Hand-over after the visit to a machinery rental firm.

They want a crop-spraying hexacopter drone to hire out to farms by the day, about 100 a year. The operator changes with every hire, so units get knocked, dragged through crops and put down hard. Blades, legs and arms must be replaceable at the depot with hand tools.

- Tank: 22 L. It must lift out without tools, because it is rinsed between chemicals.
- Spraying: at least 4 L/min in all, over a strip at least 4 m wide, with no dripping after shut-off.
- Flight: about 8 minutes in the air on one pack. If one motor stops, it should still come down under control.
- Mass: two people lift it, so at most 40 kg with the pack in and the tank empty.
- Transport: it must go into a van bay 1.5 m long, 1.0 m wide and 1.0 m high. One person makes it ready in five minutes without tools.
- Environment: outdoors, wet, spray chemicals, hosed down daily. Electronics protected to IP65.

They already own packs and chargers, and we must take that pack: 51.8 V, 22 Ah, 8 kg, body 150 x 110 x 280 mm. A nose 48 mm wide stands 40 mm proud of one broad face and carries the power socket, facing down. Each narrow side has a latch notch. Packs are changed with gloves on, in under a minute.

Our factory cost should stay under 7,000 euros without the pack, or they will buy a smaller machine elsewhere.

We have machining, sheet metal, an assembly hall and an electronics bench. Outside we can call on moulders, casters, extruders, composite and tube suppliers, printing bureaus, platers and board makers.

The designer's answer:

I size everything at the limits: 40 kg of aircraft and 22 kg of liquid make 62 kg, or 10.3 kgf for each rotor in hover. The other cases are full thrust on one arm, a hard landing that I take as 3 g, and a stem dragged through the crop.

**Six rotors round a tank**

The liquid is the only mass that changes in flight, so the tank goes in the middle. The pack stands behind it. Its offset is constant: 8 kg x 241 mm over 33 kg is about 58 mm at worst, and pumps and avionics in front take back part of it.

A hexacopter can carry two arms straight out sideways, or one ahead and one behind. Sideways arms would start where the tank is, with only a narrow rail to hold them. So one arm points ahead, one back, and four leave the corners. The side rotors stand at 860 mm across and 540 mm along, the end rotors at 950 mm. The closest centres are 953 mm apart, which leaves 89 mm between 864 mm propeller discs. A 30 inch rotor would pack smaller, but induced power goes as one over diameter: 13 % more, about a minute of flight.

Hover asks about 3.7 N m at 3,200 rpm, or 1.24 kW at the shaft. The motor is rated at 4 N m and peaks at 8.7, so the continuous margin is thin. I estimate 18 kgf at 4,300 rpm and 6.5 N m, 1.7 times the hover share. The 80 A controllers see 29 A. With one motor dead and its opposite throttled back, four rotors carry 15.5 kgf each. Opposite rotors turn opposite ways, so the remaining four still balance in torque, but above the motors' rated torque. That is for landing, not for finishing the field, and how long they stand 5.6 N m has to be worked out.

**Packing it into a van**

Folding all arms down is simplest, but a side rotor sits 718 mm from its fold and the arm plane is only 590 mm above the ground. The side arms must fold along the body. Their folds are 542 mm apart, so two 718 mm arms on one side would collide in one plane. I tilt the hinge axes by 13.5 degrees: the front arms fold back and up, the rear ones forward and down, through 110 degrees. The end arms are shorter, 496 mm, and do fold down, through 85 degrees. Their lamps then hang about 17 mm above level ground, so the machine must be stored on a flat floor. The camera under the nose rotor must be level first, because tilted fully up it would strike the ground.

Each fold is a tongue on a 6 mm pin, which is there to guide the arm. Full thrust of 177 N at 718 mm is 127 N m, and a knurled union nut on an M50 x 1.5 thread carries it. An over-centre latch would be quicker, but it snags on crops and needs readjusting as it wears. The nut is captive, takes five turns, and clicks over a ball, which resists creep. Hand torque of 5 N m gives only about 500 N of preload (5 / (0.2 x 0.05)), while the moment pulls 2.6 kN across the 48 mm joint. The split therefore opens under load: holding it shut takes over 5 kN, which a hand can't give this thread. The lock needs a stronger clamp, say a shrouded V-band with a toggle, and wear there needs an endurance test.

The cost target settles the arm tubes. Carbon of the same section would save about 0.8 kg over six arms, but I take 40 x 1.5 mm 6061-T6 stock: cheap, easily drilled, and a dent shows. Beyond the hinge spigot, 177 N x 606 mm over 1,683 mm³ is 64 MPa. At the screw holes it is about 75 MPa nominal, even if the spigot takes nothing.

**The frame and its dry rooms**

Front and rear each get two 2.28 mm laser-cut decks, 50 mm apart, joined past the tank by two 20 x 50 x 2 mm box rails. At full thrust the three front rotors bend the rails with 335 N m at their 6 mm holes, about 65 MPa. Hole edges here and in the tubes see up to three times the nominal; fatigue has to be worked out. Twelve identical extruded saddles clamp the six arm roots between the decks.

The space between the decks becomes two sealed bays, closed by folded bulkheads, nylon walls and silicone, with membrane vents. The nose canopy sits on foam. The tail cover only sheds rain. Both covers are vacuum formed in ASA, since 100 a year won't pay for an injection tool of that size. The same goes for the clips, guides and landing-gear tees, which are sintered nylon without tooling. Besides the tank and the covers, only the fork arms, eight to a machine, the lamp lenses and the rubber stem roots earn moulds.

**Liquid**

The tank is rotationally moulded HDPE with a 3 mm wall, on a far cheaper tool than blow moulding needs. It holds roughly 25 L to the brim, so 22 L leaves air. It drops between the rails; two sprung pins hold it down, and its hose coupling closes itself.

A spray boom would get in the way of folding, so the nozzles hang in pairs under the four side rotors, in the downwash. Eight 110-015 tips pass 0.59 L/min each at 3 bar, 4.7 L/min in all. One 5 L/min pump would have almost nothing in hand, so each side has its own. The stems hang on rubber roots that bend 34 degrees when they hit something. Drip valves stop the dribble.

**Landing gear, power and leads**

Legs and skids are 25 x 1.5 mm tube in clamped nylon sockets and tees, so that a bent one is unscrewed and replaced. The skid track is about 556 mm. The printed sockets are the part I trust least in a sideways landing. That, the 3 g case and the dragged stem still need their sums.

The pack slides down a walled well on to a blind-mate 300 A plug, and a sprung finger catches its notch. Full-tank hover draws 6 x 29 A plus 3 A for pumps and avionics, 177 A. It runs forward in two AWG1 leads beside the tank to one distribution board. AWG12 leads go through the folds inside the tubes, so nothing is unplugged for folding. The arm leads have no fuse except the one in the pack; I left others out to save weight and joints. But the pack's fuse must pass 177 A, and a chafed AWG12 lead could burn before it blows, so each arm needs its own fuse at the distribution board before release. That need is missed, and the model doesn't have these fuses. The rating has to be worked out first: each must carry 29 A in hover, about 54 A all the way down with one motor dead (29 x (15.5 / 10.3)^1.5) and 67 A for seconds, since a fuse that blows then costs a second rotor. Yet it must break a short at the full pack's 58.8 V before the lead burns. Then the board needs room and copper for six of them among its sockets. Hoses run outside, tied along the tubes.

I buy stators, magnets, potted controllers, blades in balanced pairs, pumps, radars and avionics. We machine the motor housings round two 6001 bearings, which the depot can change.

Assembly runs from frame to landing gear, arms, stems, pumps, avionics, tank, covers and battery, with the propellers last. For service, the canopy comes off with four screws, and the arm plugs lie under the controller plate, which has four more. A bent arm tube goes with its hinge end, because the two are bonded. Lifting a deck means laying fresh silicone.

**Check against the brief**

- Tank, 22 L: met. Out without tools: met.
- Flow, 4 L/min: met by calculation, 4.7. Drip valves are fitted, their shut-off to be tested. Strip of 4 m: to be tested.
- Eight minutes: 6,700 W mean for 0.14 h uses 940 of 1,140 Wh and gives 8.4 minutes as the tank empties, about 6 if it stays full; to be tested.
- One motor out: to be tested, yaw above all. It can be corrected only one way, so the flight controller must let the heading go.
- Mass, 40 kg: my budget is 33 kg. The aluminium build may bring it to about 38.5 kg, too close to call; to be weighed, with carbon tubes in reserve.
- Van bay: about 880 mm high over the folded front rotors, with their blades tucked along the arms, met. About 1,350 x 870 mm in plan is a layout estimate, to be tested with the arms in their clips.
- Five-minute set-up and one-minute pack change: no tools needed; times to be tested.
- Depot repair: blades and legs unscrew, met. An arm needs its pivot pin driven out and its lead drawn; to be tested.
- IP65: to be tested. It covers the bays and nose canopy; the motors are vented, with varnished windings and sealed bearings. The flow meter and level sensor hang outside and need a rating.
- Spray chemicals: not shown. Oil-based ones swell EPDM seals, so we need the firm's list and a soak test.
- Their pack: body and nose fit. Its socket type, notch height and current limit (about 220 A with a motor dead) must be asked of the firm.
- Cost: not costed, so not shown; the parts list must be priced before release. Aluminium tube, the rotationally moulded tank, formed covers and untooled nylon parts serve it.

design.py (build123d, millimetres) builds the pieces and their assembly, and ends with product, the parts list, where each made piece names the folder of its shop programs. Its other words: bodies: what moves as one, the first standing still; joins: how the copies of a body hold; joints: a tree, each at 0 in the pose drawn; stops: copies that meet at the end of a range; order: each copy with the way it comes from, and how far; show: about six seconds of the product at work; bends: pressed aside as the other moves; carries: the load of its use; yearly: how many are made in a year; spec: the ratings, loads, sizes and flows of such a product; drives: what moves each axis; tools: tool points with their payload; balances: it walks, flies, swims or balances; harnesses: wires and cables with their ends, holds and runs, cut to length; tolerances: datums, sizes and fits that matter, by piece. Part 1 of 4:

FILE: design.py
"""Crop-spraying hexacopter: 22 L tank, six folding arms, 34 inch rotors, eight nozzles."""
import functools
import math
from contextlib import contextmanager

from build123d import *


CUT, KEEP = Mode.SUBTRACT, Mode.INTERSECT
THIN, THICK, HUB_PLATE_T = 1.52, 2.28, 3.42  # stock sheet gauges
PITCH = {3: 0.5, 4: 0.7, 5: 0.8, 6: 1, 8: 1.25}  # ISO coarse threads
CLINCH, RIVET_NUT = {3: 4.2, 4: 5.4}, (6, 9, 0.8)  # holes for self-clinching nuts; body, flange and flange height of an M4 rivet nut

# ---- Layout: the nose points to -y
ARM_Z = 590
SIDE_X, SIDE_Y, END_Y = 860, 540, 950  # rotor centres
SWEEP = 22  # of the side arms
SIDE_REACH, END_REACH = 718, 496  # fold to rotor
FOLD_TILT = 13.5  # front arms fold back and up, rear arms forward and down
SIDE_FOLD, END_FOLD = 110, 85  # nose and tail arms fold down
TUBE_D, TUBE_WALL = 40, 1.5

# ---- Fold: z runs out along the arm from the split, x the way it folds; all under the collar
FOLD_D, PIVOT_X, KNUCKLE_R = 47.9, 15, 8
TONGUE_W, SLOT_W, STEP_X, STEP_Z, STEP_R = 14, 16.6, 4, 12.5, 2.5
PIVOT_PIN, PIVOT_BUSH, PRESS = (6, 30), (6.04, 8, 16), 0.02  # pin and bush sit in holes reamed so much under
FOLD_WASHER = (8, 15, 1.5)  # squeezed by 0.2 on each cheek, the pair brakes the unlocked arm with about 5 N m
WAY_D, WAY_X, WAY_Z, WAY_CHAMFER, FOLD_BORE = 25, -6.5, 17, 0.8, 30  # cable way
ROOT_SHOULDER, ROOT_END = -27.5, -67
SADDLE_Z, SADDLE_L, SADDLE_W, SADDLE_GAP = -47, 36, 58, 0.3
SADDLE_BOLTS, SADDLE_PIN, LOCATOR_Z = (24.5, 11), (3, 32), 6
LOCK_D, LOCK_PITCH, LOCK_START = 50, 1.5, -14  # the root's thread
LOCK_SHOULDER, RING_D, TUBE_START = 18, 44, 54  # the collar's lip pulls on this shoulder of the hinge end
SPIGOT_D, SPIGOT_END, TUBE_SCREW_Z = 36.8, 112, 92
COLLAR_D, COLLAR_Z, COLLAR_STEP, COLLAR_THREAD_END, COLLAR_RELIEF = (55, 52), (-21, 31), 14, -12, 4
LOCK_SEAL, SEAL_GROOVE, SEAL_Z = (41, 2), 2.65, 21.5  # the O-ring under the lip keeps grit out and brakes the collar
DETENT, DETENT_Z, NOTCHES, NOTCH_D, NOTCH_DEPTH, NOTCH_L = (4, 5), 28, 24, 4, 0.5, 5.5  # ball plunger, and the notches in the lip that it clicks into
BUNG_Z, BUNG_T, BUNG_SQUEEZE, BUNG_SLIT = ROOT_END + 6, 8, 0.4, 0.5  # grips and seals the arm's lead
ARM_LEAD_D, MAIN_LEAD_D, CABLE_D, COAX_D = 10, 11, 3.5, 1.4

# ---- Power unit: origin on the tube's axis under the rotor, x outward
CLAMP_X, MOUNT_W, CLAMP_GAP, CLAMP_TOP, CLAMP_EAR = (-57, 39), 54, 0.5, 22, -8
CLAMP_SCREWS, CLAMP_TAPPED = [(x, y) for x in (-24, 24) for y in (-23.2, 23.2)], 10
MOUNT_SCREWS = [(x, y) for x in (-44, 13) for y in (-23.2, 23.2)]
PAD_W, PAD_Z, PAD_ROOT, PAD_SLOPE = 26, -42, -25, (-50, -12)
STEM_X, STEM_SCREWS, PAD_HOLES = 16, 16, [(-8, -30), (22, -30)]
LEAD_X, LEAD_D = -4, 20  # way of the leads into the tube
DRAIN_X = -85  # each tube drains here, and the nose tube takes the camera's lead in
CASE_X, CASE_Z, CASE_WALL, CASE_ROOF = (-98, 45), (CLAMP_TOP + THIN, 48), 2.5, 3
HUMP_X, HUMP_Z, HUMP_RAMP = -56, 58, 6
FLANK_SLOTS, FLANK_SLOT, FLANK_HOLES, FLANK_Z = (-24, 24), (8, 4), [(2.5, -8), (2.5, 8), (3.5, 35)], 15
COVER_SCREWS = [(-94, -23), (-94, 23)]
CAPACITOR_BAY = (CASE_X[0] + 4, HUMP_X - HUMP_RAMP - 1), (-16, 16)
CASE_TAPPED, CASE_DRILLED = 8.5, 10.5
BASE_SCREWS = [(x, y) for x in (-18, 18) for y in (-13, 13)]
PILOT_D, VENT_R, VENT_D, PHASE_LEADS_D, PHASE_Z = 32, 35, 13, 10, 29
BASE_D, BASE_FLANGE, RIM_VENTS, RIM_VENT = 101, 50.5, 18, (10, 1.5)  # notches under its rim: width, height
MOTOR_D, RING_Z, RING_BORE = 104, (53.5, 76.5), 100.4
STATOR_D, STATOR_BORE, STATOR_Z, STATOR_SEAT, SLOTS, POLES = 96, 36, (54, 74), 57, 36, 40
WINDING_Z = (STATOR_Z[0] - 3, STATOR_Z[1] + 2.5)
BEARING, BEARING_Z = (12, 28, 8), (52, 70)  # 6001
JOURNAL, BEARING_SEAT = BEARING[0] - 0.01, BEARING[1] - 0.02  # the shaft slides in and its screw clamps the inner rings; the seats are about N6
BEARING_SPACER = (12.1, 16, BEARING_Z[1] - BEARING_Z[0] - BEARING[2])  # between the inner rings
BELL_TOP, BELL_WEB, BELL_RIM, BELL_VENTS, BELL_VENT_Z = 96, 87, STATOR_Z[1] + 0.1, 12, 79.5
SHAFT_SEAT, SHAFT_HEAD = 16, 20
HUB_Z, HUB_BLOCK = (BELL_TOP, 100.5, 112.5, 112.5 + HUB_PLATE_T), (26, 37)
HUB_SCREWS = [(x, y) for x in (-8, 8) for y in (-13.5, 13.5)]
BLADE_PIVOT, HUB_END, BLADE_EYE, BLADE_ROOT, BLADE_TAPER, BLADE_NECK, BLADE_SWING = 33, 46, 19, 10, 20, 35, 93.4
# Blade rows: distance from the pivot, chord, thickness, pitch angle, camber
BLADE_ROWS = [(14, 32, 7.6, 0, 0), (36, 38, 8.4, 0.5, 0), (58, 47, 8, 11, 0.7), (85, 63, 7.4, 17, 1.8), (120, 72, 6.8, 15.5, 2.4), (170, 66, 6, 12, 2.3),
              (225, 56, 5, 9.5, 1.8), (280, 46, 4, 8, 1.3), (335, 36, 3, 7, 0.9), (375, 27, 2.3, 6, 0.6), (399, 16, 1.8, 6, 0.3)]
BLADE_CONE = 1  # degrees that the blade rises beyond its neck, which eases the bending there
BLADE_SLEEVE = (6.1, 10, 11.6)  # bore, outside, length: 0.4 short of the hub's gap, so that the nut sets the friction
BLADE_BUSH = (10.1, 13, BLADE_ROOT)  # moulded into the eye
LENS_D, LENS_L, LENS_SPIGOT, LENS_FIN, LAMP_BOARD_D = 40, 26, 10, 35, 33.6

# ---- Body: each half has y growing away from the tank
BAY = 50  # between the decks
FLOOR_Z, ROOF_Z = ARM_Z - BAY / 2, ARM_Z + BAY / 2
BELLY_Z, DECK_Z = FLOOR_Z - THICK, ROOF_Z + THICK
DECK = [(170, 130), (180, 232), (157, 289), (30, 425)]
RAIL_X, RAIL_W, RAIL_WALL, RAIL_END, RAIL_BOLTS = 160, 20, 2, 218, (139, 162, 209)
CRUSH_TUBE = (5, 8, BAY - 2 * RAIL_WALL - 0.4)  # bore, outside, length
SKIN, SKIRT_Z, LEDGE_Z, CANOPY_Y, CANOPY_GAP, NOTCH_W = 1.7, 563, DECK_Z + 13.7, 149, 6.5, 55
CANOPY_SCREWS = [(s * x, y) for s in (-1, 1) for x, y in ((118, 262), (113, 312))]
COVER_TOP, HUMP = 662, [(106, 166, 14), (103, 305, 30), (24, 400, 14)]  # the tail cover's roof
# Canopy crown at the ledge: x, y, corner radius (negative in the scoop), lean of the wall that follows
CROWN = [(171, 154.5, 10, 0.11), (178, 222, 16, 0.2), (100, 230, -32, 0.14), (100, 354, 22, 0.09), (34, 424.5, 10, 0.33)]
# Canopy roof rows: y, height on the centre line, height over the shoulders
ROOF_ROWS = [(130, 711, 720), (170, 711, 720), (210, 709, 717), (280, 698, 697), (350, 684, 675), (440, 664, 648)]

# ---- Tank: origin at its shoulder
TANK_Z, TANK_WALL = 625, 3
TANK_PLAN, TANK_SIDE, TANK_TOP = [(183, 65), (150, 110)], 152, 185
WELL_X, WELL_Y, TANK_DEPTH = 131, 85, 320
WELL_R, WELL_PLAY = {-1: 18, 1: 40}, 1.5  # its corners in front and behind differ, so that it enters one way round only
FOOT_Y = (-54, 14)  # the feet cross the mould's parting
BOLT_Z, BOLT_D, BOLT_THROW, BOLT_THREAD, BOLT_NUT, GROOVE = 538, 8, 12, (16, 1.5), (24, 8), (13, 22)  # index bolts, and the depth and height of their grooves in the well
HANDLE, HANDLE_W = [(-168, 158), (-114, 240), (62, 240), (100, 170)], 34
HANDLE_EYE = [(-107, 187), (-82, 216), (47, 216), (61, 187)]
NECK_AT, NECK_TILT, NECK_D, NECK_H, NECK_PITCH, MOUTH_D = (140, 0, 190), 32, 104, 26, 4, 70
STUB_D, STUB_H, NECK_BORE, NECK_FOOT = 90, NECK_H - 4, 92, 2  # the moulded stub under the threaded neck
OUTLET_AT, LEVEL_AT, BUSH_D, BUSH_BORE = (0, -30), (-55, -30), 20, 14  # their rubber bushes
CAP_D, CAP_Z, CAP_THREAD_END, CAP_FLUTES, CAP_FLUTE_D, CAP_VENT_D = 126, (4, NECK_H + 1.6, 32), 21, 12, 20, 8
CAP_GASKET = (86, 103, 2)  # bore, outside, thickness

# ---- Landing gear
LEG_D, LEG_WALL, BAR_D, BAR_WALL = 25, 1.5, 20, 1
LEG_TOP, KNEE = Vector(147, 185, BELLY_Z), Vector(241, 335, 172)
SKID_Z, SKID_R, SLEEVE_D = 19, 75, 38
LEG_WAY = (KNEE - LEG_TOP).normalized()
LEG_START, LEG_L = 18, (KNEE - LEG_TOP).length
LEG_PLAY = 0.4  # in the printed bores, where no slit lets them spring
SOCKET_BOLTS = [(RAIL_X, RAIL_BOLTS[1]), (RAIL_X, RAIL_BOLTS[2]), (126, 166), (126, 204)]
BAR_END, SPINE_END = KNEE.X - 19, KNEE.Y - 13

# ---- Spray gear
STEM_D, STEM_WALL, STEM_Z, STEM_ROOT_L, FORK_Z = 16, 1, (-75, -233), 58, -242
STEM_PIVOT, STEM_GIVE = -61, 34  # where the rubber root bends, and how far
STEM_FLANGE, STEM_SPACER = 3.5, (3.2, 5, 3)  # the spacers let the plate squeeze the flange by a seventh
FORK_HALF, FORK_DROP, EYE_H, FORK_BOLT = 161, 36, 20, 26
TEE_AT, TEE_LEG = (-10, 14.5, 16), 20  # from the fork's apex
PUMP_X, PUMP_Y, PORT_Z, PUMP_BACK = 81, -232, 425, 33
PUMP_FEET = [(x, z) for x in (-33, 33) for z in (20, 70)]
BRACKET_Y, BRACKET_BOLTS = PUMP_Y + PUMP_BACK, [(x, -182) for x in (-100, -66, 66, 100)]
METER_Z, METER_TOP, METER_SCREWS = 472, 497, 9
RISER_X, BRANCH_Z = PUMP_X + 46, 538
GUIDE_L, GUIDE_SCREWS = 124, (-45, 45)
CLIP_Y, CLIP_W, CLIP_SCREWS, CLIP_FOOT, CLIP_MOUTH, CLIP_LINER, LEG_CLIP_AT = 116, 12, (-13, 13), 10, 36.2, 2, 156
POST_X, POST_H = -540, 87
HELIX, POST_WAY = (16, 48), 27  # the antenna in each post, and the height of its lead

# ---- Battery bay, behind the tank
BATTERY_W, BATTERY_Y, BATTERY_Z, BATTERY_NOSE, LATCH_Z = 150, (186, 296), (470, 750), (48, 336), 684
BATTERY_MID = sum(BATTERY_Y) / 2
TRAY_SCREWS = [(x, BATTERY_MID + y) for x in (-94, 94) for y in (-42, 42)]
LATCH_SCREWS, THUMB_Z = [(92, -22), (92, 22)], BATTERY_Z[1] + 20
WELL_WALL, WELL_FLANGE, PACK_PLAY = 2, 3, 0.5
HATCH = [(88, 182, 6), (88, 300, 6), (28, 300, 6), (28, 340, 6)]
PLUG_Y, PLUG_EARS, PLUG_FLANGE, PLUG_BASE = 319, 32, (52, 32, 4), (42, 22, 9)
INLET_PLAN, INLET_SCREWS, PLUG_SCREWS = [(-40, 302), (90, 302), (90, 335), (62, 365), (-40, 365)], [(-33, 358), (44, 358), (85, 323)], [(s * PLUG_EARS, PLUG_Y) for s in (-1, 1)]

# ---- Avionics bay, under the nose canopy
BOARD_Z, BOARD_T = BELLY_Z + 10, 2
POWER_X, POWER_Y, POWER_SCREWS = (-52, 52), (-297, -153), [(24, -160), (24, -202), (-45, -177), (-47, -267), (47, -267), (18, -290)]
WINDOW = [(82, -160, 6), (82, -215, 4), (106, -215, 8), (106, -261, 8), (82, -261, 4), (82, -274, 6), (52, -317, 6)]  # with room for fingers behind the side arms' plugs
PLATE, PLATE_SCREWS = [(94, -200, 4), (94, -275, 4), (30, -311, 4)], [(x, y) for x in (-89, 89) for y in (-207, -269)]
PLATE_Z = DECK_Z + THIN
CONTROLLER_AT, RECEIVER_AT, HUB_AT, MODULE_AT, GNSS_AT = (0, -228, PLATE_Z), (0, -288, PLATE_Z), (0, -340, DECK_Z), (106, -182, DECK_Z), (0, -377, DECK_Z)
AERIAL_HOLES, SENSOR_HOLES, PUMP_HOLES, VIDEO_HOLE = [(-96, -289), (96, -289)], [(-70, -346), (70, -346)], [(-38, -356), (38, -356)], (-94, -315)
GROMMET_HOLE, PLUG_HOLE, BREATHER_AT = 14, 9, (-80, 320)
RADAR_AT, RADAR_BOLTS, RADAR_SCREWS = (0, -390, 502), [(-14, -374), (14, -374)], 30
TERRAIN_Y = -20
CAMERA_PIVOT, CAMERA_DROP, CAMERA_D, CAMERA_X, CAMERA_TILT = (STEM_X, 0, -58), 43, 68, (-38, 22), (-47.1, 28.1)


# ======== Sketches and features that many pieces share
def outline(points, on=Plane.XY):
    """A closed sketch through (u, v) or (u, v, corner radius)."""
    with BuildSketch() as sketch:
        Polygon(*[p[:2] for p in anticlockwise(points)], align=None)
        for u, v, *r in points:
            if r and r[0]:
                fillet(sketch.vertices().sort_by_distance((u, v, 0))[0], r[0])
    return on * sketch.sketch.face()


def anticlockwise(points):
    area = sum(a[0] * b[1] - a[1] * b[0] for a, b in zip(points, [*points[1:], points[0]]))
    return list(points) if area > 0 else list(points)[::-1]


def both_sides(half):
    return [*half, *[(-u, *rest) for u, *rest in half[::-1] if u]]


def inset(points, by):
    """The polygon with its sides moved in (one distance, or one for each side); corner radii stay."""
    count, way = len(points), 1 if anticlockwise(points) == list(points) else -1
    by = by if isinstance(by, list) else [by] * count
    sides = []
    for a, b, d in zip(points, [*points[1:], points[0]], by):
        n = Vector(a[1] - b[1], b[0] - a[0]).normalized() * way
        sides.append((n.X, n.Y, n.X * a[0] + n.Y * a[1] + d))
    return [((c * e - b * f) / (a * e - b * d), (a * f - c * d) / (a * e - b * d), *p[2:]) for (a, b, c), (d, e, f), p in zip([sides[-1], *sides], sides, points)]


def prism(points, lo, hi, on=Plane.XY, mode=Mode.ADD, taper=0):
    extrude(outline(points, on.offset(lo)), abs(hi - lo), dir=on.z_dir * math.copysign(1, hi - lo), taper=taper, mode=mode)


def pad(u, v, w, r=0, on=Plane.XY, mode=Mode.ADD):
    """A block over three ranges, its edges along the last one rounded; a single size is centred."""
    u, v, w = [s if isinstance(s, tuple) else (-s / 2, s / 2) for s in (u, v, w)]
    prism([(u[0], v[0], r), (u[1], v[0], r), (u[1], v[1], r), (u[0], v[1], r)], *w, on, mode)


def rod(d, a, b, mode=Mode.ADD):
    a, b = Vector(a), Vector(b)
    with Locations(Plane(a, z_dir=b - a)):
        Cylinder(d / 2, (b - a).length, align=(Align.CENTER, Align.CENTER, Align.MIN), mode=mode)


def posts(d, spots, lo, hi, on=Plane.XY, mode=Mode.ADD):
    with Locations(*[on.location * Pos(u, v, (lo + hi) / 2) for u, v in spots]):
        Cylinder(d / 2, abs(hi - lo), mode=mode)


def holes(d, spots, lo, hi, on=Plane.XY):
    posts(d, spots, lo, hi, on, CUT)


def turned(profile, on=Plane.XY, mode=Mode.ADD):
    """Revolves (radius, height) about the plane's normal."""
    revolve(outline(profile, Plane(on.origin, on.x_dir, -on.y_dir)), Axis(on.origin, on.z_dir), mode=mode)


def hexagon(flats, lo, hi, on=Plane.XY, mode=Mode.ADD):
    prism(ring_of(6, flats / math.sqrt(3)), lo, hi, on, mode)


def ring_of(count, r, start=0):
    return [(r * cos(start + 360 * k / count), r * sin(start + 360 * k / count)) for k in range(count)]


def sin(degrees):
    return math.sin(math.radians(degrees))


def cos(degrees):
    return math.cos(math.radians(degrees))


def creases(solid):
    """The edges of a solid at which its faces meet with a kink."""
    beside = {}
    for face in solid.faces():
        for edge in face.edges():
            beside.setdefault(edge, []).append(face.normal_at(edge @ 0.5))
    return [edge for edge, ways in beside.items() if len(ways) == 2 and ways[0].dot(ways[1]) < 0.98]


CENTRE = [(0, 0)]
FRONT = Plane.XZ  # sketches in x and z; its normal is -y
SIDE = Plane.YZ  # sketches in y and z; its normal is +x


# ======== The six arms
class Arm:
    """Where an arm lies: its rotor, its fold, and the way that each turns."""

    def __init__(self, name, rotor, heading, reach, toward, swing, hand, phase):
        self.name, self.reach, self.swing, self.hand, self.phase, self.heading = name, reach, swing, hand, phase, heading
        self.side = (rotor[0] > 0) - (rotor[0] < 0)
        self.end = 1 if rotor[1] > 0 else -1
        self.out = Vector(cos(heading), sin(heading))
        self.motor = Pos(*rotor, ARM_Z) * Rot(0, 0, heading)
        self.rotor = Pos(*rotor, ARM_Z) * Rot(0, 0, phase)
        self.root = self.motor * Pos(-reach, 0, 0)
        self.fold = Plane(self.root.position, Vector(-sin(heading) * cos(toward), cos(heading) * cos(toward), sin(toward)), self.out)
        self.pivot = Axis(self.fold.from_local_coords((PIVOT_X, 0, 0)), self.fold.y_dir)
        self.saddle = self.root * Pos(SADDLE_Z, 0, 0)

    def folded(self, y):
        """The section of the folded tube where it passes y; its x points into the clip."""
        tube = Plane(self.fold.location * Pos(PIVOT_X, 0, 0) * Rot(0, self.swing, 0) * Pos(-PIVOT_X, 0, 0))
        return tube.offset((y - tube.origin.Y) / tube.z_dir.Y)


# hand: 1 turns anticlockwise from above; phase: where the blades point
ARMS = NOSE, FRONT_RIGHT, REAR_RIGHT, TAIL, REAR_LEFT, FRONT_LEFT = [
    Arm("nose", (0, -END_Y), -90, END_REACH, -90, END_FOLD, -1, -106),
    Arm("front right", (SIDE_X, -SIDE_Y), -SWEEP, SIDE_REACH, FOLD_TILT, SIDE_FOLD, 1, -90),
    Arm("rear right", (SIDE_X, SIDE_Y), SWEEP, SIDE_REACH, 180 + FOLD_TILT, SIDE_FOLD, -1, 65),
    Arm("tail", (0, END_Y), 90, END_REACH, -90, END_FOLD, 1, -14),
    Arm("rear left", (-SIDE_X, SIDE_Y), 180 - SWEEP, SIDE_REACH, -FOLD_TILT, SIDE_FOLD, -1, 160),
    Arm("front left", (-SIDE_X, -SIDE_Y), 180 + SWEEP, SIDE_REACH, 180 - FOLD_TILT, SIDE_FOLD, 1, 215),
]
NOTCH_FACES = [Plane(arm.root * Pos(ROOT_SHOULDER + 4, 0, 0) * SIDE.location) for arm in (REAR_RIGHT, TAIL, REAR_LEFT)]


# ======== Canopies and tank
def skirt_plan(w, z):
    """The outline that both canopies have at height z, with 3 degrees of draft, w inside their skin."""
    plan = both_sides([(DECK[0][0] + 2.5, CANOPY_Y + CANOPY_GAP, 8 - w), (*DECK[1], 20 - w), (*DECK[2], 20 - w), (*DECK[3], 12 - w)])
    return inset(plan, w - CANOPY_GAP + (z - SKIRT_Z) * sin(3))


def skirt(w, foot):
    with BuildPart() as form:
        loft([outline(skirt_plan(w, z), Plane.XY.offset(z)) for z in (foot, LEDGE_Z - w)], ruled=True)
        fillet(form.edges().group_by(Axis.Z)[-1], 6 - w)
    return form.part


def crown_plan(w, z):
    """The outline of the canopy's raised part: a hoop, a scoop over each side arm, and the wedge of the nose."""
    plan = both_sides([(x, y, abs(r - w)) for x, y, r, _ in CROWN])
    leans = [row[3] for row in CROWN]
    return inset(plan, [w * math.hypot(1, lean) + (z - LEDGE_Z) * lean for lean in (*leans, *leans[-2::-1], 0.055)])


@functools.cache
def canopy_form(w=0, foot=SKIRT_Z):
    """The nose canopy as a solid, w inside its skin."""
    with BuildPart() as form:
        loft([outline(crown_plan(w, z), Plane.XY.offset(z)) for z in (LEDGE_Z - 7, 726)], ruled=True)
        sections = []
        for y, middle, shoulder in ROOF_ROWS:
            line = [Vector(x, y, middle + (shoulder - middle) * f - w * 1.02) for x, f in both_sides([(-200, 1), (-150, 1.05), (-100, 0.85), (-50, 0.25), (0, 0)])]
            sections.append(Face(Wire([Edge.make_spline(line), *Wire.make_polygon([line[-1], (200, y, 780), (-200, y, 780), line[0]], close=False).edges()])))
        loft(sections, mode=CUT)
        fillet([e for e in creases(form.part) if e.center().Z > LEDGE_Z], 6 - w)
        add(skirt(w, foot))
    return form.part


@functools.cache
def tail_cover_form(w=0, foot=SKIRT_Z):
    with BuildPart() as form:
        loft([outline(inset(both_sides([(x, y, r - w) for x, y, r in HUMP]), w * 1.04 + (z - LEDGE_Z) * 0.27), Plane.XY.offset(z)) for z in (LEDGE_Z - 4, COVER_TOP - w)], ruled=True)
        fillet(form.edges().group_by(Axis.Z)[-1], 6 - w)
        add(skirt(w, foot))
        fillet([e for e in creases(form.part) if e.center().Z > foot + 1], 7 + w)
    return form.part


def trim_skirt():
    """Notches for the three arm roots and the deck, and the screw holes."""
    for face in NOTCH_FACES:
        holes(NOTCH_W, CENTRE, -12, 12, face)
        pad(NOTCH_W, (-60, 0), (-12, 12), 0, face, CUT)
    pad(400, (SKIRT_Z - 20, DECK_Z + 2), (-CANOPY_Y - 10, -CANOPY_Y + 10), 0, FRONT, CUT)
    holes(4, CANOPY_SCREWS, LEDGE_Z - 5, LEDGE_Z + 1)


def make_canopy():
    with BuildPart() as canopy:
        add(canopy_form())
        add(canopy_form(SKIN, SKIRT_Z - 15), mode=CUT)
        trim_skirt()
    return canopy.part


def make_tail_cover():
    with BuildPart() as cover:
        add(tail_cover_form())
        add(tail_cover_form(SKIN, SKIRT_Z - 15), mode=CUT)
        trim_skirt()
        prism(both_sides(HATCH), COVER_TOP - 5, COVER_TOP + 1, mode=CUT)
    return cover.part


NECK = Plane(NECK_AT, x_dir=(cos(NECK_TILT), 0, -sin(NECK_TILT)), z_dir=(sin(NECK_TILT), 0, cos(NECK_TILT)))


@functools.cache
def tank_form(w=0):
    """The tank as a solid, w inside its skin."""
    with BuildPart() as form:
        (x0, y0), (x1, y1) = TANK_PLAN
        plan = both_sides([(x1, -y1), (x0, -y0), (x0, y0), (x1, y1)])
        rise = TANK_TOP - TANK_SIDE
        loft([outline(inset(plan, d), Plane.XY.offset(z)) for d, z in ((w, w), (w, TANK_SIDE - 0.41 * w), (rise + 0.41 * w, TANK_TOP - w))], ruled=True)
        fillet(form.edges(), 10 - w)
        # The well that hangs between the rails, with a stiffening channel in front and behind
        well = both_sides([(38, -WELL_Y + 9, 8 + w), (48, -WELL_Y, 12 - w), (WELL_X, -WELL_Y, WELL_R[-1] - w), (WELL_X, WELL_Y, WELL_R[1] - w), (48, WELL_Y, 12 - w), (38, WELL_Y - 9, 8 + w)])
        prism(inset(well, w), -TANK_DEPTH + w, 20)
        fillet(form.edges().group_by(Axis.Z)[0], 9 - w)
        for x in (-96, 96):
            pad((x - 20 + w, x + 20 - w), (FOOT_Y[0] + w, FOOT_Y[1] - w), (-TANK_DEPTH - 28 + w, -TANK_DEPTH + 10), 10 - w)
        fillet(form.edges().group_by(Axis.Z)[0], 6 - w)
        fillet(creases(form.part), 3 + w)
        ledge, floor = BOLT_Z - BOLT_D / 2 - 1 - TANK_Z, WELL_X - GROOVE[0] - w
        for s in (-1, 1):
            pad((s * floor, s * 2 * WELL_X), (ledge - w, ledge + GROOVE[1] + w), 4 * WELL_Y, 2 + w, FRONT, CUT)
        fillet(creases(form.part), 4 - w)
        # Sunk panels stiffen both broad faces
        panel = both_sides([(132, 24, 14), (132, 118, 14), (78, 138, 14)])
        for s in (-1, 1):
            loft([outline([(u, v, r - d) for u, v, r in inset(panel, d)], FRONT.offset(s * y)) for d, y in ((8 - 0.24 * w, y1 - 4 - w), (-2 - 0.24 * w, y1 + 1 - w))], ruled=True, mode=CUT)
        add(tank_handle(w))
        turned([(0, -60), (STUB_D / 2 - w, -60), (STUB_D / 2 - w, STUB_H - w, 4 - w), (0, STUB_H - w)], NECK)
        fillet([e for e in creases(form.part) if e.center().Z > TANK_SIDE - 10], 1 + w)
    return form.part


def tank_handle(w):
    with BuildPart() as handle:
        prism(inset([(*p, 16 - w) for p in [(-150, 120), *HANDLE, (100, 120)]], w), -HANDLE_W / 2 + w, HANDLE_W / 2 - w, FRONT)
        prism(inset([(*p, 4 + w) for p in HANDLE_EYE], -w), -HANDLE_W, HANDLE_W, FRONT, CUT)
        fillet(creases(handle.part), 8 - w)
    return handle.part


def make_tank():
    with BuildPart() as tank:
        add(tank_form())
        add(tank_form(TANK_WALL), mode=CUT)
        holes(MOUTH_D, CENTRE, STUB_H - 6, STUB_H + 1, NECK)
        holes(BUSH_D, [OUTLET_AT, LEVEL_AT], -TANK_DEPTH - 1, -TANK_DEPTH + 6)
    return tank.part


NECK_PROFILE = [(NECK_D / 2 - 1.5, NECK_H), (NECK_D / 2, NECK_H - 1.5), (NECK_D / 2, NECK_FOOT)]


def make_filler_neck():
    """Its flange is spin-welded on the end face of the tank's stub, pressed along the axis; the bore clears the stub"""
    with BuildPart() as neck:
        turned([(NECK_BORE / 2, NECK_FOOT), (NECK_BORE / 2, STUB_H), (MOUTH_D / 2, STUB_H), (MOUTH_D / 2, NECK_H), *NECK_PROFILE])
    return neck.part


def make_filler_cap():
    rim, ceiling, top = CAP_Z
    with BuildPart() as cap:
        turned([(CAP_VENT_D / 2, ceiling), (NECK_D / 2 + 0.5, ceiling), (NECK_D / 2 + 0.5, CAP_THREAD_END), (NECK_D / 2, CAP_THREAD_END), (NECK_D / 2, rim),
                (CAP_D / 2, rim), (CAP_D / 2, top - 3), (CAP_D / 2 - 3, top), (CAP_VENT_D / 2, top)])
        holes(CAP_FLUTE_D, ring_of(CAP_FLUTES, CAP_D / 2 + 6), rim + 10, top)
    return cap.part


def make_ring(bore, outside, thickness):
    with BuildPart() as ring:
        posts(outside, CENTRE, 0, thickness)
        holes(bore, CENTRE, 0, thickness)
    return ring.part


def make_cap_gasket():
    return make_ring(*CAP_GASKET)


def round_well(gap, wall):
    """A band that follows one side of the tank's well round both its corners; origin on the rail."""
    rows = []
    for off in (gap, gap + wall):
        x, y = WELL_X + off - RAIL_X, WELL_Y + off
        rows.append([(WELL_X - WELL_R[-1] - 5 - RAIL_X, -y), (x, -y, WELL_R[-1] + off), (x, y, WELL_R[1] + off), (WELL_X - WELL_R[1] - 5 - RAIL_X, y)])
    return rows[0] + rows[1][::-1]


BOLT_SEAT, TANK_TAPE = WELL_X + WELL_PLAY + 20, (25, 2)


@functools.cache
def make_right_tank_guide():
    """Carries the tank's shoulder on the rail, holds its corners and roofs the cable duct; its lug hooks under the rail and takes the index bolt"""
    inner, top, seat, low = WELL_X + WELL_PLAY - RAIL_X, TANK_Z - ROOF_Z, BOLT_SEAT - RAIL_X, BOLT_Z - ROOF_Z
    with BuildPart() as guide:
        prism([(RAIL_W / 2, 0), (RAIL_W / 2, top, 1), (inner + 4, top), (inner, top - 6), (inner, -BAY), (-RAIL_W / 2 - 0.4, -BAY), (-RAIL_W / 2 - 0.4, 2 - BAY),
               (inner + 2, 2 - BAY), (inner + 2, 0)], -GUIDE_L / 2, GUIDE_L / 2, FRONT)
        prism(round_well(WELL_PLAY, 3), 2 - BAY, top - 6)
        prism([(inner, -BAY), (-RAIL_W / 2 - 0.4, -BAY), (-RAIL_W / 2 - 0.4, -BAY - 0.3), (seat + 3, -BAY - 0.3), (seat + 4, -BAY - 1.3), (seat + 4, -BAY - 8), (seat, -BAY - 14),
               (seat, low - 16, 2), (inner, low - 16, 2)], -18, 18, FRONT)
        holes(BOLT_THREAD[0] + 0.3, [(0, low)], inner, seat, SIDE)
        hexagon(BOLT_NUT[0] + 0.3, 0, BOLT_NUT[1], Plane((inner, 0, low), (0, 1, 0), (1, 0, 0)), CUT)
        pad((inner + 4, RAIL_W / 2 - 3), 70, (0, top - 3), 3, mode=CUT)
        holes(4.5, [(0, y) for y in GUIDE_SCREWS], 0, top)
        holes(8, [(0, y) for y in GUIDE_SCREWS], top - 5, top)
        for y in GUIDE_SCREWS:
            pad((-5, RAIL_W), (y - 5, y + 5), (0, RIVET_NUT[2]), 4, mode=CUT)
    return guide.part


def make_left_tank_guide():
    return mirrored(make_right_tank_guide())


def make_tank_tape():
    """Drawn free: the tank squeezes it by a quarter."""
    with BuildPart() as tape:
        prism(round_well(WELL_PLAY - TANK_TAPE[1], TANK_TAPE[1]), -TANK_TAPE[0] / 2, TANK_TAPE[0] / 2)
    return tape.part


# ======== Frame, under the canopies
def saddle_spots(end, spots):
    return [tuple((arm.saddle * Pos(x, y)).position)[:2] for arm in ARMS if arm.end == end for x, y in spots(arm)]


def saddle_bolts(arm=None):
    return [(s * SADDLE_BOLTS[1], t * SADDLE_BOLTS[0]) for s in (-1, 1) for t in (-1, 1)]


def saddle_pins(arm=None):
    return [(0, t * SADDLE_BOLTS[0]) for t in (-1, 1)]


def locator(arm):
    """The saddle's hole whose screw clocks this arm's root."""
    return [(LOCATOR_Z * (1 if arm.side >= 0 else -1), 0)]


def bulkhead_screws(end):
    return [(x, end * (DECK[0][1] + 12)) for x in (-90, 90)]


def deck(end):
    """What all four decks have; end is -1 in front and 1 behind."""
    prism(both_sides([(x, end * y, r) for (x, y), r in zip(DECK, (3, 12, 12, 6))]), 0, THICK)
    holes(4.5, saddle_spots(end, saddle_bolts) + [(s * RAIL_X, end * y) for s in (-1, 1) for y in RAIL_BOLTS], 0, THICK)
    holes(3.6, bulkhead_screws(end), 0, THICK)


def inner_socket_bolts(end):
    return [(s * x, end * y) for s in (-1, 1) for x, y in SOCKET_BOLTS[2:]]


def lower_deck(end):
    deck(end)
    holes(4.5, inner_socket_bolts(end) + saddle_spots(end, locator), 0, THICK)
    holes(SADDLE_PIN[0], saddle_spots(end, saddle_pins), 0, THICK)
    holes(PLUG_HOLE, [(BREATHER_AT[0], end * BREATHER_AT[1])], 0, THICK)


def upper_deck(end):
    deck(end)
    holes(PLUG_HOLE, inner_socket_bolts(end), 0, THICK)  # the driver's way to the leg sockets
    holes(CLINCH[3], [(x, end * y) for x, y in CANOPY_SCREWS], 0, THICK)


def make_front_lower_deck():
    with BuildPart() as plate:
        lower_deck(-1)
        holes(CLINCH[3], POWER_SCREWS + RADAR_BOLTS, 0, THICK)
        holes(CLINCH[4], BRACKET_BOLTS, 0, THICK)
        holes(GROMMET_HOLE, AERIAL_HOLES + SENSOR_HOLES + PUMP_HOLES, 0, THICK)
    return plate.part


def make_front_upper_deck():
    with BuildPart() as plate:
        upper_deck(-1)
        prism(both_sides(WINDOW), 0, THICK, mode=CUT)
        holes(CLINCH[3], PLATE_SCREWS, 0, THICK)
        holes(GROMMET_HOLE, [*AERIAL_HOLES, *SENSOR_HOLES, VIDEO_HOLE], 0, THICK)
    return plate.part


def round_pack(off, nose=False):
    """The battery's outline, grown by off."""
    x, (front, back), half = BATTERY_W / 2 + off, BATTERY_Y, BATTERY_NOSE[0] / 2 + off
    return both_sides([(x, front - off, 6 + off), (x, back + off, 6 + off), *[(half, back + off, 1), (half, BATTERY_NOSE[1] + off, 3 + off)] * nose])


WELL_HOLE = PACK_PLAY + WELL_WALL + 0.3


def make_rear_lower_deck():
    with BuildPart() as plate:
        lower_deck(1)
        prism(round_pack(WELL_HOLE), 0, THICK, mode=CUT)
        holes(CLINCH[3], INLET_SCREWS + PLUG_SCREWS, 0, THICK)
        holes(CLINCH[4], TRAY_SCREWS, 0, THICK)
    return plate.part


def make_rear_upper_deck():
    with BuildPart() as plate:
        upper_deck(1)
        prism(round_pack(WELL_HOLE, True), 0, THICK, mode=CUT)
        holes(CLINCH[4], [(s * x, BATTERY_MID + y) for s in (-1, 1) for x, y in LATCH_SCREWS], 0, THICK)
    return plate.part


def make_controller_plate():
    with BuildPart() as plate:
        prism(both_sides(PLATE), 0, THIN)
        holes(3.4, PLATE_SCREWS, 0, THIN)
    return plate.part


def make_side_rail():
    with BuildPart() as rail:
        pad(RAIL_W, BAY, 2 * RAIL_END, 0, FRONT)
        pad(RAIL_W - 2 * RAIL_WALL, BAY - 2 * RAIL_WALL, 2 * RAIL_END, 0, FRONT, CUT)
        holes(4.5, [(0, s * y) for s in (-1, 1) for y in RAIL_BOLTS], -BAY, BAY)
        holes(RIVET_NUT[0], [(0, y) for y in GUIDE_SCREWS], -BAY, BAY)  # either way up; the lower two drain it
        holes(RIVET_NUT[0], [(CLIP_Y, z) for z in CLIP_SCREWS], 0, RAIL_W, SIDE)
    return rail.part


def make_crush_tube():
    """Stands inside the rail round each bolt."""
    return make_ring(*CRUSH_TUBE)


def saddle_flank(arm, side, along):
    """A point just off the flank of an arm's saddles."""
    return tuple((arm.saddle * Pos(along, side * (SADDLE_W / 2 + 0.2))).position)[:2]


def make_rail_plug():
    """Carries three crush tubes into the rail; its head stops on the rail's end and shuts the gap to the saddle."""
    w, h, tip = RAIL_W / 2 - RAIL_WALL - 0.3, BAY / 2 - RAIL_WALL - 0.3, RAIL_BOLTS[0] - 8
    flank = [(x - RAIL_X, y) for x, y in (saddle_flank(REAR_RIGHT, -1, s * SADDLE_L) for s in (-1, 1))]
    with BuildPart() as plug:
        pad(RAIL_W, (RAIL_END, RAIL_END + 14), BAY - 0.2)
        prism([*flank, (0, 2 * RAIL_END)], -BAY, BAY, mode=CUT)
        for s in (-1, 1):
            prism([(RAIL_END, s * h), (tip + 3, s * h), (tip, s * (h - 1)), (tip, s * (h - 2.5)), (RAIL_END, s * (h - 2.5))], -w, w, SIDE)
        holes(CRUSH_TUBE[1] + 0.3, [(0, y) for y in RAIL_BOLTS], -BAY, BAY)
    return plug.part


def make_bay_wall():
    """Shuts a bay between the saddles of two arms."""
    ends = ((REAR_RIGHT, 1), (TAIL, -1))

    def strip(outer, inner):
        return [saddle_flank(*end, SADDLE_L / 2 - outer) for end in ends] + [saddle_flank(*end, SADDLE_L / 2 - inner) for end in ends[::-1]]

    with BuildPart() as wall:
        prism(strip(1.5, 9), -BAY / 2, BAY / 2)
        prism(inset(strip(1.5, 9), [1.6, 2, -1, 2]), 2 - BAY / 2, BAY / 2 - 2, mode=CUT)
    return wall.part


BULKHEAD_W, BULKHEAD_FLANGE, BEND_R = 260, 19, 2.5
DUCT_X, DUCT_Y, DUCT_PITCH = RAIL_X - RAIL_W / 2 - 7.5, DECK[0][1] + 2, 15
# The leads in each duct, by their height over its middle
DUCT_WAYS = {1: {-DUCT_PITCH: MAIN_LEAD_D, 0: ARM_LEAD_D, DUCT_PITCH: MAIN_LEAD_D}, -1: {0: ARM_LEAD_D, DUCT_PITCH: ARM_LEAD_D}}


def duct_bung(side):
    """Slit rubber that grips the leads between bulkhead and rail, and seals the duct's end; x points to the rail."""
    x = (BULKHEAD_W / 2 - DUCT_X - BUNG_SQUEEZE, RAIL_X - RAIL_W / 2 - DUCT_X + BUNG_SQUEEZE)
    with BuildPart() as bung:
        pad(x, BAY + 4 * BUNG_SQUEEZE, (0, BUNG_T))
        for y, d in DUCT_WAYS[side].items():
            holes(d, [(0, y)], 0, BUNG_T)
            pad((0, x[1]), (y - BUNG_SLIT / 2, y + BUNG_SLIT / 2), (0, BUNG_T), mode=CUT)
    return bung.part


def make_right_duct_bung():
    return duct_bung(1)


def make_left_duct_bung():
    return duct_bung(-1)


def round_bung(bore, thickness, ways):
    """Slit rubber that is wrapped round its leads and pushed into a bore, which shuts the slit; ways: place along y, diameter."""
    with BuildPart() as bung:
        posts(bore + BUNG_SQUEEZE, CENTRE, 0, thickness)
        for y, d in ways:
            holes(d, [(0, y)], 0, thickness)
        pad(BUNG_SLIT, (0, bore), (0, thickness), mode=CUT)
    return bung.part


CAMERA_WAY = 9.5


def make_root_bung():
    return round_bung(FOLD_BORE, BUNG_T, [(0, ARM_LEAD_D)])


def make_nose_bung():
    return round_bung(FOLD_BORE, BUNG_T, [(0, ARM_LEAD_D), (CAMERA_WAY, CABLE_D)])


def make_bulkhead():
    h, out = BAY / 2, BEND_R + THIN
    with BuildPart() as wall:
        prism([(BULKHEAD_FLANGE, -h), (0, -h, out), (0, h, out), (BULKHEAD_FLANGE, h), (BULKHEAD_FLANGE, h - THIN), (THIN, h - THIN, BEND_R), (THIN, THIN - h, BEND_R),
               (BULKHEAD_FLANGE, THIN - h)], -BULKHEAD_W / 2, BULKHEAD_W / 2, SIDE)
        holes(CLINCH[3], [(x, y - DECK[0][1]) for x, y in bulkhead_screws(1)], -h, h)
    return wall.part


TRAY_HALF, TRAY_FLANGE, TRAY_SLOT, TRAY_SLOTS = BATTERY_W / 2 + 4, 103, (30, 10), [(x, y) for x in (-44, 0, 44) for y in (-30, 0, 30)]


def make_battery_tray():
    top, out, length = BELLY_Z - BATTERY_Z[0], BEND_R + THIN, BATTERY_Y[1] - BATTERY_Y[0]
    half = [(TRAY_HALF + THIN, -THIN, out), (TRAY_HALF + THIN, top - THIN, BEND_R), (TRAY_FLANGE, top - THIN), (TRAY_FLANGE, top), (TRAY_HALF, top, out), (TRAY_HALF, 0, BEND_R)]
    with BuildPart() as tray:
        prism(both_sides(half), -length / 2, length / 2, FRONT)
        holes(5, [(x, y - BATTERY_MID) for x, y in TRAY_SCREWS], top - THIN, top)
        with BuildSketch():
            with Locations(*TRAY_SLOTS):
                SlotOverall(*TRAY_SLOT)
        extrude(amount=-THIN, mode=CUT)
    return tray.part


GUIDE_X, NOTCH_X, WELL_TOP = BATTERY_W / 2 + 0.4, BATTERY_W / 2 - 2, DECK_Z + WELL_FLANGE
GASKET_Z, GASKET_T = BOARD_Z + BOARD_T + PLUG_FLANGE[2], 3


def make_battery_well():
    """A chimney through both decks: it leads the pack onto its plug, and rain past the bay and out below."""
    floor, skin = GASKET_Z + GASKET_T - 1, PACK_PLAY + WELL_WALL
    with BuildPart() as well:
        prism(round_pack(skin), BELLY_Z, DECK_Z)
        prism(round_pack(skin, True), floor, DECK_Z)
        prism(round_pack(skin + 6, True), DECK_Z, WELL_TOP)
        pad(196, (BATTERY_MID - 30, BATTERY_MID + 30), (DECK_Z, WELL_TOP), 1)
        prism(round_pack(PACK_PLAY), BELLY_Z, WELL_TOP, mode=CUT)
        prism(round_pack(PACK_PLAY, True), floor + 2.5, WELL_TOP, mode=CUT)
        loft([outline(round_pack(off, True), Plane.XY.offset(z)) for off, z in ((PACK_PLAY, DECK_Z), (PACK_PLAY + 2, WELL_TOP))], ruled=True, mode=CUT)
        pad(PLUG_BASE[0] + 1, (PLUG_Y - PLUG_BASE[1] / 2 - 0.5, PLUG_Y + PLUG_BASE[1] / 2 + 0.5), (floor, DECK_Z), 4.5, mode=CUT)
        holes(4.5, [(s * x, BATTERY_MID + y) for s in (-1, 1) for x, y in LATCH_SCREWS], DECK_Z, WELL_TOP)
    return well.part


def make_plug_gasket():
    """Drawn free: the well's floor squeezes it by a third."""
    with BuildPart() as gasket:
        pad(*PLUG_FLANGE[:2], (0, GASKET_T), 5)
        pad(*PLUG_BASE[:2], (0, GASKET_T), 4, mode=CUT)
    return gasket.part


def make_battery_guide():
    x = GUIDE_X
    with BuildPart() as guide:
        pad((x, 98), 60, (0, 4), 1)
        for y in (-30, 14):
            prism([(x, 0), (x + 7, 0), (x + 4, 45), (x + 2.5, 45), (x, 37)], y, y + 16, FRONT)
        holes(4.5, LATCH_SCREWS, 0, 4)
    return guide.part


def make_battery_latch():
    """The guide with a sprung finger, which drops into a notch of the pack; its pad stands above the pack, where the thumb of the lifting hand pushes it aside."""
    x, hook, top = GUIDE_X, LATCH_Z + 0.8 - WELL_TOP, THUMB_Z - WELL_TOP
    with BuildPart() as latch:
        add(make_battery_guide())
        prism([(x, 0), (x + 12, 0), (x + 8.5, 9, 6), (x + 6, hook), (x + 12, hook + 22, 8), (x + 12, top, 1.5), (x + 8, top, 1.5), (x + 6.5, hook + 24, 8), (NOTCH_X, hook + 2), (NOTCH_X, hook),
               (x, hook)], -12, 12, FRONT)
    return latch.part


SEAL_W, SEAL_T, SEAL_SQUEEZE = 10, 6, 1


def make_canopy_seal():
    """A foam frame stuck round the deck's rim; drawn free, the canopy's skirt squeezes it all round."""
    rim = skirt_plan(SKIN - SEAL_SQUEEZE, DECK_Z + SEAL_T / 2)
    with BuildPart() as seal:
        prism(rim, 0, SEAL_T)
        prism([(x, y, 3) for x, y, _ in inset(rim, [SEAL_W] * (len(rim) - 1) + [SEAL_T])], 0, SEAL_T, mode=CUT)
        holes(7.5, saddle_spots(1, saddle_bolts), 0, SEAL_T)
    return seal.part


def make_arm_saddle():
    with BuildPart() as saddle:
        pad(SADDLE_W, (SADDLE_GAP, BAY / 2), SADDLE_L, 1, SIDE)
        holes(TUBE_D, CENTRE, -SADDLE_L, SADDLE_L, SIDE)
        holes(4.5, saddle_bolts() + [(s * LOCATOR_Z, 0) for s in (-1, 1)], 0, BAY)
        holes(SADDLE_PIN[0], saddle_pins(), 0, BAY)
    return saddle.part


# ======== Folds
ROOT_PROFILE = [(TUBE_D / 2 - 0.6, ROOT_END), (TUBE_D / 2, ROOT_END + 0.6), (TUBE_D / 2, ROOT_SHOULDER), (LOCK_D / 2, ROOT_SHOULDER), (LOCK_D / 2, LOCK_START),
                (FOLD_D / 2, LOCK_START + 1.2), (FOLD_D / 2, KNUCKLE_R)]
END_PROFILE = [(FOLD_D / 2, -KNUCKLE_R), (FOLD_D / 2, LOCK_SHOULDER - 0.3), (FOLD_D / 2 - 0.3, LOCK_SHOULDER), (RING_D / 2, LOCK_SHOULDER), (RING_D / 2, TUBE_START - 3),
               (TUBE_D / 2, TUBE_START), (SPIGOT_D / 2, TUBE_START), (SPIGOT_D / 2, SPIGOT_END - 1), (SPIGOT_D / 2 - 1, SPIGOT_END)]
COLLAR_OUTSIDE = [(COLLAR_D[0] / 2 - 0.5, COLLAR_Z[0]), (COLLAR_D[0] / 2, COLLAR_Z[0] + 0.5), (COLLAR_D[0] / 2, COLLAR_STEP), (COLLAR_D[1] / 2, COLLAR_STEP + 6),
                  (COLLAR_D[1] / 2, COLLAR_Z[1] - 1.5), (COLLAR_D[1] / 2 - 1.5, COLLAR_Z[1])]
COLLAR_SEAT, COLLAR_LIP = FOLD_D + 0.1, RING_D + 0.1
COLLAR_INSIDE = [(COLLAR_SEAT / 2, COLLAR_THREAD_END + COLLAR_RELIEF), (COLLAR_SEAT / 2, LOCK_SHOULDER), (COLLAR_LIP / 2 + 0.45, LOCK_SHOULDER), (COLLAR_LIP / 2, LOCK_SHOULDER + 1.2),
                 (COLLAR_LIP / 2, COLLAR_Z[1])]
DETENT_SEAT = [(DETENT[0] - 0.2, DETENT[1] + 0.6), (DETENT[0] - PRESS, DETENT[1])]  # drilled, then reamed: diameter and depth
NOTCH_SPOTS = ring_of(NOTCHES, COLLAR_LIP / 2 + NOTCH_DEPTH - NOTCH_D / 2, 180 / NOTCHES)


def slot_floor(swing):
    """The tongue's flank lies down on the floor of the root's slot when the arm is folded so far."""
    flank = FOLD_D / 2 - PIVOT_X
    return flank * sin(swing / 2) / cos(swing / 2) if swing > 90 else flank * sin(swing) - KNUCKLE_R * cos(swing)


def knuckle(way):
    """Cuts all that lies beyond the split away, but for the round nose about the pivot."""
    with BuildSketch(FRONT) as waste:
        with Locations((0, way * KNUCKLE_R)):
            Rectangle(2 * FOLD_D, 2 * KNUCKLE_R)
        with Locations((PIVOT_X, 0)):
            Circle(KNUCKLE_R, mode=CUT)
    extrude(waste.sketch, FOLD_D, both=True, mode=CUT)
    pad((PIVOT_X + KNUCKLE_R, FOLD_D), FOLD_D, 2 * KNUCKLE_R, mode=CUT)


def cable_way(way):
    """Leads from the split into the bore."""
    r = WAY_D / 2
    turned([(0, 0), (r + WAY_CHAMFER, 0), (r, way * WAY_CHAMFER), (r, way * (WAY_Z + 1)), (0, way * (WAY_Z + 1))], Plane((WAY_X, 0, 0)), CUT)


def hinge_root(swing, clockings):
    with BuildPart() as root:
        turned([(0, -WAY_Z), (FOLD_BORE / 2, -WAY_Z), (FOLD_BORE / 2, ROOT_END + 1), (FOLD_BORE / 2 + 1, ROOT_END), *ROOT_PROFILE, (0, KNUCKLE_R)])
        knuckle(1)
        cable_way(-1)
        pad((0, FOLD_D), SLOT_W, (-slot_floor(swing), KNUCKLE_R), mode=CUT)
        holes(PIVOT_PIN[0] - PRESS, [(PIVOT_X, 0)], -FOLD_D, FOLD_D, FRONT)
        for z, angle in clockings:
            rod(4, (-30 * cos(angle), -30 * sin(angle), z), (30 * cos(angle), 30 * sin(angle), z), CUT)
    return root.part


SIDE_CLOCKINGS, END_CLOCKINGS = [(SADDLE_Z + LOCATOR_Z, 90 - FOLD_TILT), (SADDLE_Z - LOCATOR_Z, 90 + FOLD_TILT)], [(SADDLE_Z + LOCATOR_Z, 0)]


def make_side_root():
    return hinge_root(SIDE_FOLD, SIDE_CLOCKINGS)


def make_end_root():
    return hinge_root(END_FOLD, END_CLOCKINGS)


def beside_tongue(side):
    """The room for one of the root's lugs."""
    return [(STEP_X, side * TONGUE_W / 2, STEP_R), (32, side * TONGUE_W / 2, STEP_R), (32, side * 32, STEP_R), (STEP_X, side * 32, STEP_R)]

def make_hinge_end():
    floor, width = LOCK_SEAL[0], SEAL_GROOVE
    with BuildPart() as end:
        turned([(0, -KNUCKLE_R), *END_PROFILE, (FOLD_BORE / 2 + 1, SPIGOT_END), (FOLD_BORE / 2, SPIGOT_END - 1), (FOLD_BORE / 2, WAY_Z), (0, WAY_Z)])
        turned([(floor / 2, -width / 2), (RING_D, -width / 2), (RING_D, width / 2), (floor / 2, width / 2)], Plane.XY.offset(SEAL_Z), CUT)
        knuckle(-1)
        for side in (-1, 1):
            prism(beside_tongue(side), -KNUCKLE_R, STEP_Z, mode=CUT)
        cable_way(1)
        holes(PIVOT_BUSH[1] - PRESS, [(PIVOT_X, 0)], -FOLD_D, FOLD_D, FRONT)
        for d, depth in DETENT_SEAT:
            holes(d, [(0, DETENT_Z)], RING_D / 2 - depth, RING_D, SIDE)
        holes(3, [(0, TUBE_SCREW_Z)], -FOLD_D, FOLD_D, FRONT)
    return end.part


def make_lock_collar():
    """Five turns on the root's greased thread draw its lip against the hinge end's shoulder and clamp the split shut. Its grip is knurled, and drawn plain"""
    r, relief = LOCK_D / 2, COLLAR_THREAD_END + COLLAR_RELIEF
    with BuildPart() as collar:
        turned([*COLLAR_OUTSIDE, *COLLAR_INSIDE[::-1], (r + 0.15, relief), (r + 0.15, COLLAR_THREAD_END), (r, COLLAR_THREAD_END), (r, COLLAR_Z[0])])
        holes(NOTCH_D, NOTCH_SPOTS, COLLAR_Z[1] - NOTCH_L, COLLAR_Z[1])
    return collar.part


def tube_holes(arm):
    """Diameter, place along the tube and direction of the holes in its wall."""
    x, across = TUBE_SCREW_Z - arm.reach, (arm.motor.inverse() * Pos(arm.motor.position + arm.fold.y_dir)).position
    return [(LEAD_D, LEAD_X, Vector(0, 0, 1)), (3.4, x, across), (3.4, x, -across), (4 if arm.side else 8, DRAIN_X, Vector(0, 0, -1))]


def arm_tube(arm):
    with BuildPart() as tube:
        posts(TUBE_D, CENTRE, TUBE_START - arm.reach, CLAMP_X[1], SIDE)
        holes(TUBE_D - 2 * TUBE_WALL, CENTRE, -arm.reach, CLAMP_X[1], SIDE)
        for d, x, way in tube_holes(arm):
            rod(d, (x, 0, 0), Vector(x, 0, 0) + way * TUBE_D, CUT)
    return tube.part


def make_right_arm_tube():
    return arm_tube(FRONT_RIGHT)


def make_left_arm_tube():
    return arm_tube(FRONT_LEFT)


def make_end_arm_tube():
    return arm_tube(NOSE)


PINCH = {3: (5.6, 7, 4, 5.5), 4: (8.5, 8, 5, 7)}  # by screw: eye beyond the bore, half width, nut's seat, nut across flats


def pinch(on, bore, d=3):
    """Lugs on the x side of a slit collar, with a screw's hole and a pocket for its nut."""
    eye, half, seat, flats = PINCH[d]
    across = Plane(on.from_local_coords((bore / 2 + eye, 0, 0)), on.x_dir, on.y_dir)
    prism([(-eye - 1, -d - 2), (d + 2, -d - 2, d + 1.5), (d + 2, d + 2, d + 1.5), (-eye - 1, d + 2)], -half, half, across)
    holes(d + 0.5, CENTRE, -half, half, across)
    holes(2 * d + 0.4, CENTRE, half, 20, across)
    hexagon(flats + 0.3, -20, -seat, across, CUT)


def slit(on, bore, span):
    pad((0, bore / 2 + 20), 1.6, span, 0, on, CUT)


def make_antenna_post():
    ring, seat, foot = Plane((0, 0, 0), (0, 0, 1), (1, 0, 0)), HELIX[0] / 2 + 0.15, POST_H - HELIX[1]
    with BuildPart() as post:
        posts(TUBE_D + 6, CENTRE, -11, 11, ring)
        turned([(0, 15), (10, 15), (10, POST_H, 1), (seat, POST_H), (seat, foot), (3, foot), (3, POST_WAY - 3), (0, POST_WAY - 3)])
        pad(30, 6, (POST_WAY - 3, foot - 2), mode=CUT)  # the lead's way out, which drains it too
        pinch(ring, TUBE_D)
        holes(TUBE_D + 0.1, CENTRE, -11, 11, ring)
        slit(ring, TUBE_D, 24)
    return post.part


def throat(tube, grow, width, mode):
    """A round seat behind a narrower, flared mouth."""
    posts(TUBE_D + 2 * grow, CENTRE, -width / 2, width / 2, tube, mode)
    half = [(0, CLIP_MOUTH / 2 + grow), (-10, CLIP_MOUTH / 2 + grow), (-24, 23 + grow)]
    prism(half + [(x, -y) for x, y in half[::-1]], -width / 2, width / 2, tube, mode)


def jaws(tube):
    """The C that a folded arm is pressed into."""
    posts(TUBE_D + 16, CENTRE, -CLIP_W / 2, CLIP_W / 2, tube)
    prism([(0, -27.5), (-24, -28.5, 2), (-24, 28.5, 2), (0, 27.5)], -CLIP_W / 2, CLIP_W / 2, tube)
    throat(tube, CLIP_LINER, 60, CUT)
    pad((-30, -20), 30, 60, 0, tube, CUT)


def make_clip_liner():
    with BuildPart() as liner:
        throat(Plane.XY.offset(CLIP_W / 2), CLIP_LINER, CLIP_W, Mode.ADD)
        throat(Plane.XY.offset(CLIP_W / 2), 0, CLIP_W, CUT)
    return liner.part


RAIL_CLIP = Pos(RAIL_X + RAIL_W / 2, CLIP_Y, ARM_Z)


@functools.cache
def make_right_rail_clip():
    tube = Plane(RAIL_CLIP.inverse() * FRONT_RIGHT.folded(CLIP_Y).location)
    x, _, z = tube.origin
    with BuildPart() as clip:
        prism([(0, 0), (CLIP_FOOT, 0), (CLIP_FOOT, 22, 10), (x, z - 22), (x - 16, z + 16), (10, 48, 20), (0, 26)], -5, 5, FRONT)
        prism([(0, -22), (CLIP_FOOT, -22, 3), (CLIP_FOOT, 22, 10), (22, 35, 2), (9, 42, 2), (0, 26)], -8, 8, FRONT)
        jaws(tube)
        holes(4.5, [(0, z) for z in CLIP_SCREWS], 0, CLIP_FOOT, SIDE)
        holes(RIVET_NUT[1] + 1, [(0, z) for z in CLIP_SCREWS], 0, RIVET_NUT[2], SIDE)
    return clip.part


def mirrored(part):
    with BuildPart() as other:
        add(part)
        mirror(about=Plane.YZ, mode=Mode.REPLACE)
    return other.part


def make_left_rail_clip():
    return mirrored(make_right_rail_clip())


# ======== Power unit
def make_clamp_saddle():
    w = MOUNT_W / 2
    with BuildPart() as saddle:
        prism(both_sides([(w, CLAMP_GAP, 0.6), (w, CLAMP_TOP, 1.2)]), *CLAMP_X, SIDE)
        holes(TUBE_D, CENTRE, *CLAMP_X, SIDE)
        for s in (-1, 1):
            prism([(s * (w - 1.5), CLAMP_TAPPED, 1), (s * (w - 1.5), CLAMP_TOP - 1.8, 1), (s * 10.5, CLAMP_TOP - 1.8, 1), (s * 20.5, CLAMP_TAPPED, 1)], *CLAMP_X, SIDE, CUT)
        holes(4, CLAMP_SCREWS, 0, CLAMP_TAPPED + 1)
        holes(3.4, MOUNT_SCREWS, 0, CLAMP_TOP)
        holes(LEAD_D, [(LEAD_X, 0)], 0, CLAMP_TOP)
        for s in (-1, 1):
            with BuildSketch(FRONT.offset(s * w)):
                with Locations(*[(x, FLANK_Z) for x in FLANK_SLOTS]):
                    SlotOverall(*FLANK_SLOT, rotation=90)
            extrude(amount=-2 * s, mode=CUT)
            for d, x in FLANK_HOLES:
                holes(d, [(x, FLANK_Z)], s * (w - 2), s * w, FRONT)
    return saddle.part


def make_clamp_cap():
    w = MOUNT_W / 2
    with BuildPart() as cap:
        prism(both_sides([(w, -CLAMP_GAP, 0.6), (w, CLAMP_EAR - 1, 2), (PAD_W / 2, -21, 6), (PAD_W / 2, PAD_Z, 1.5)]), *CLAMP_X, SIDE)
        holes(TUBE_D, CENTRE, *CLAMP_X, SIDE)
        pad(PAD_W - 5, (PAD_Z + 5, -23), CLAMP_X, 1.5, SIDE, CUT)
        prism([(CLAMP_X[0], PAD_ROOT), (PAD_SLOPE[0], PAD_ROOT), (PAD_SLOPE[1], PAD_Z), (CLAMP_X[0], PAD_Z)], -w, w, FRONT, CUT)
        holes(4.5, CLAMP_SCREWS, CLAMP_EAR, 0)
        holes(8, CLAMP_SCREWS, PAD_Z, CLAMP_EAR)
        holes(6, MOUNT_SCREWS, PAD_Z, 0)
        holes(3, [(STEM_X + s * STEM_SCREWS, 0) for s in (-1, 1)], PAD_Z, PAD_Z + 6)
        holes(5, PAD_HOLES, -w, w, FRONT)
    return cap.part


def case_pocket():
    """The controller's room: a wall all round, and a boss at each screw"""
    (x0, x1), y = (CASE_X[0] + CASE_WALL, CASE_X[1] - CASE_WALL), MOUNT_W / 2 - CASE_WALL
    half = [(x0, 16, 5), (x0 + 12, y, 5)]
    for x, _ in MOUNT_SCREWS[::2]:
        half += [(x - 9.5, y, 5), (x - 3.5, 19.2, 4), (x + 3.5, 19.2, 4), (x + 9.5, y, 5)]
    half.append((x1, y, 5))
    return half + [(x, -y, r) for x, y, r in half[::-1]]
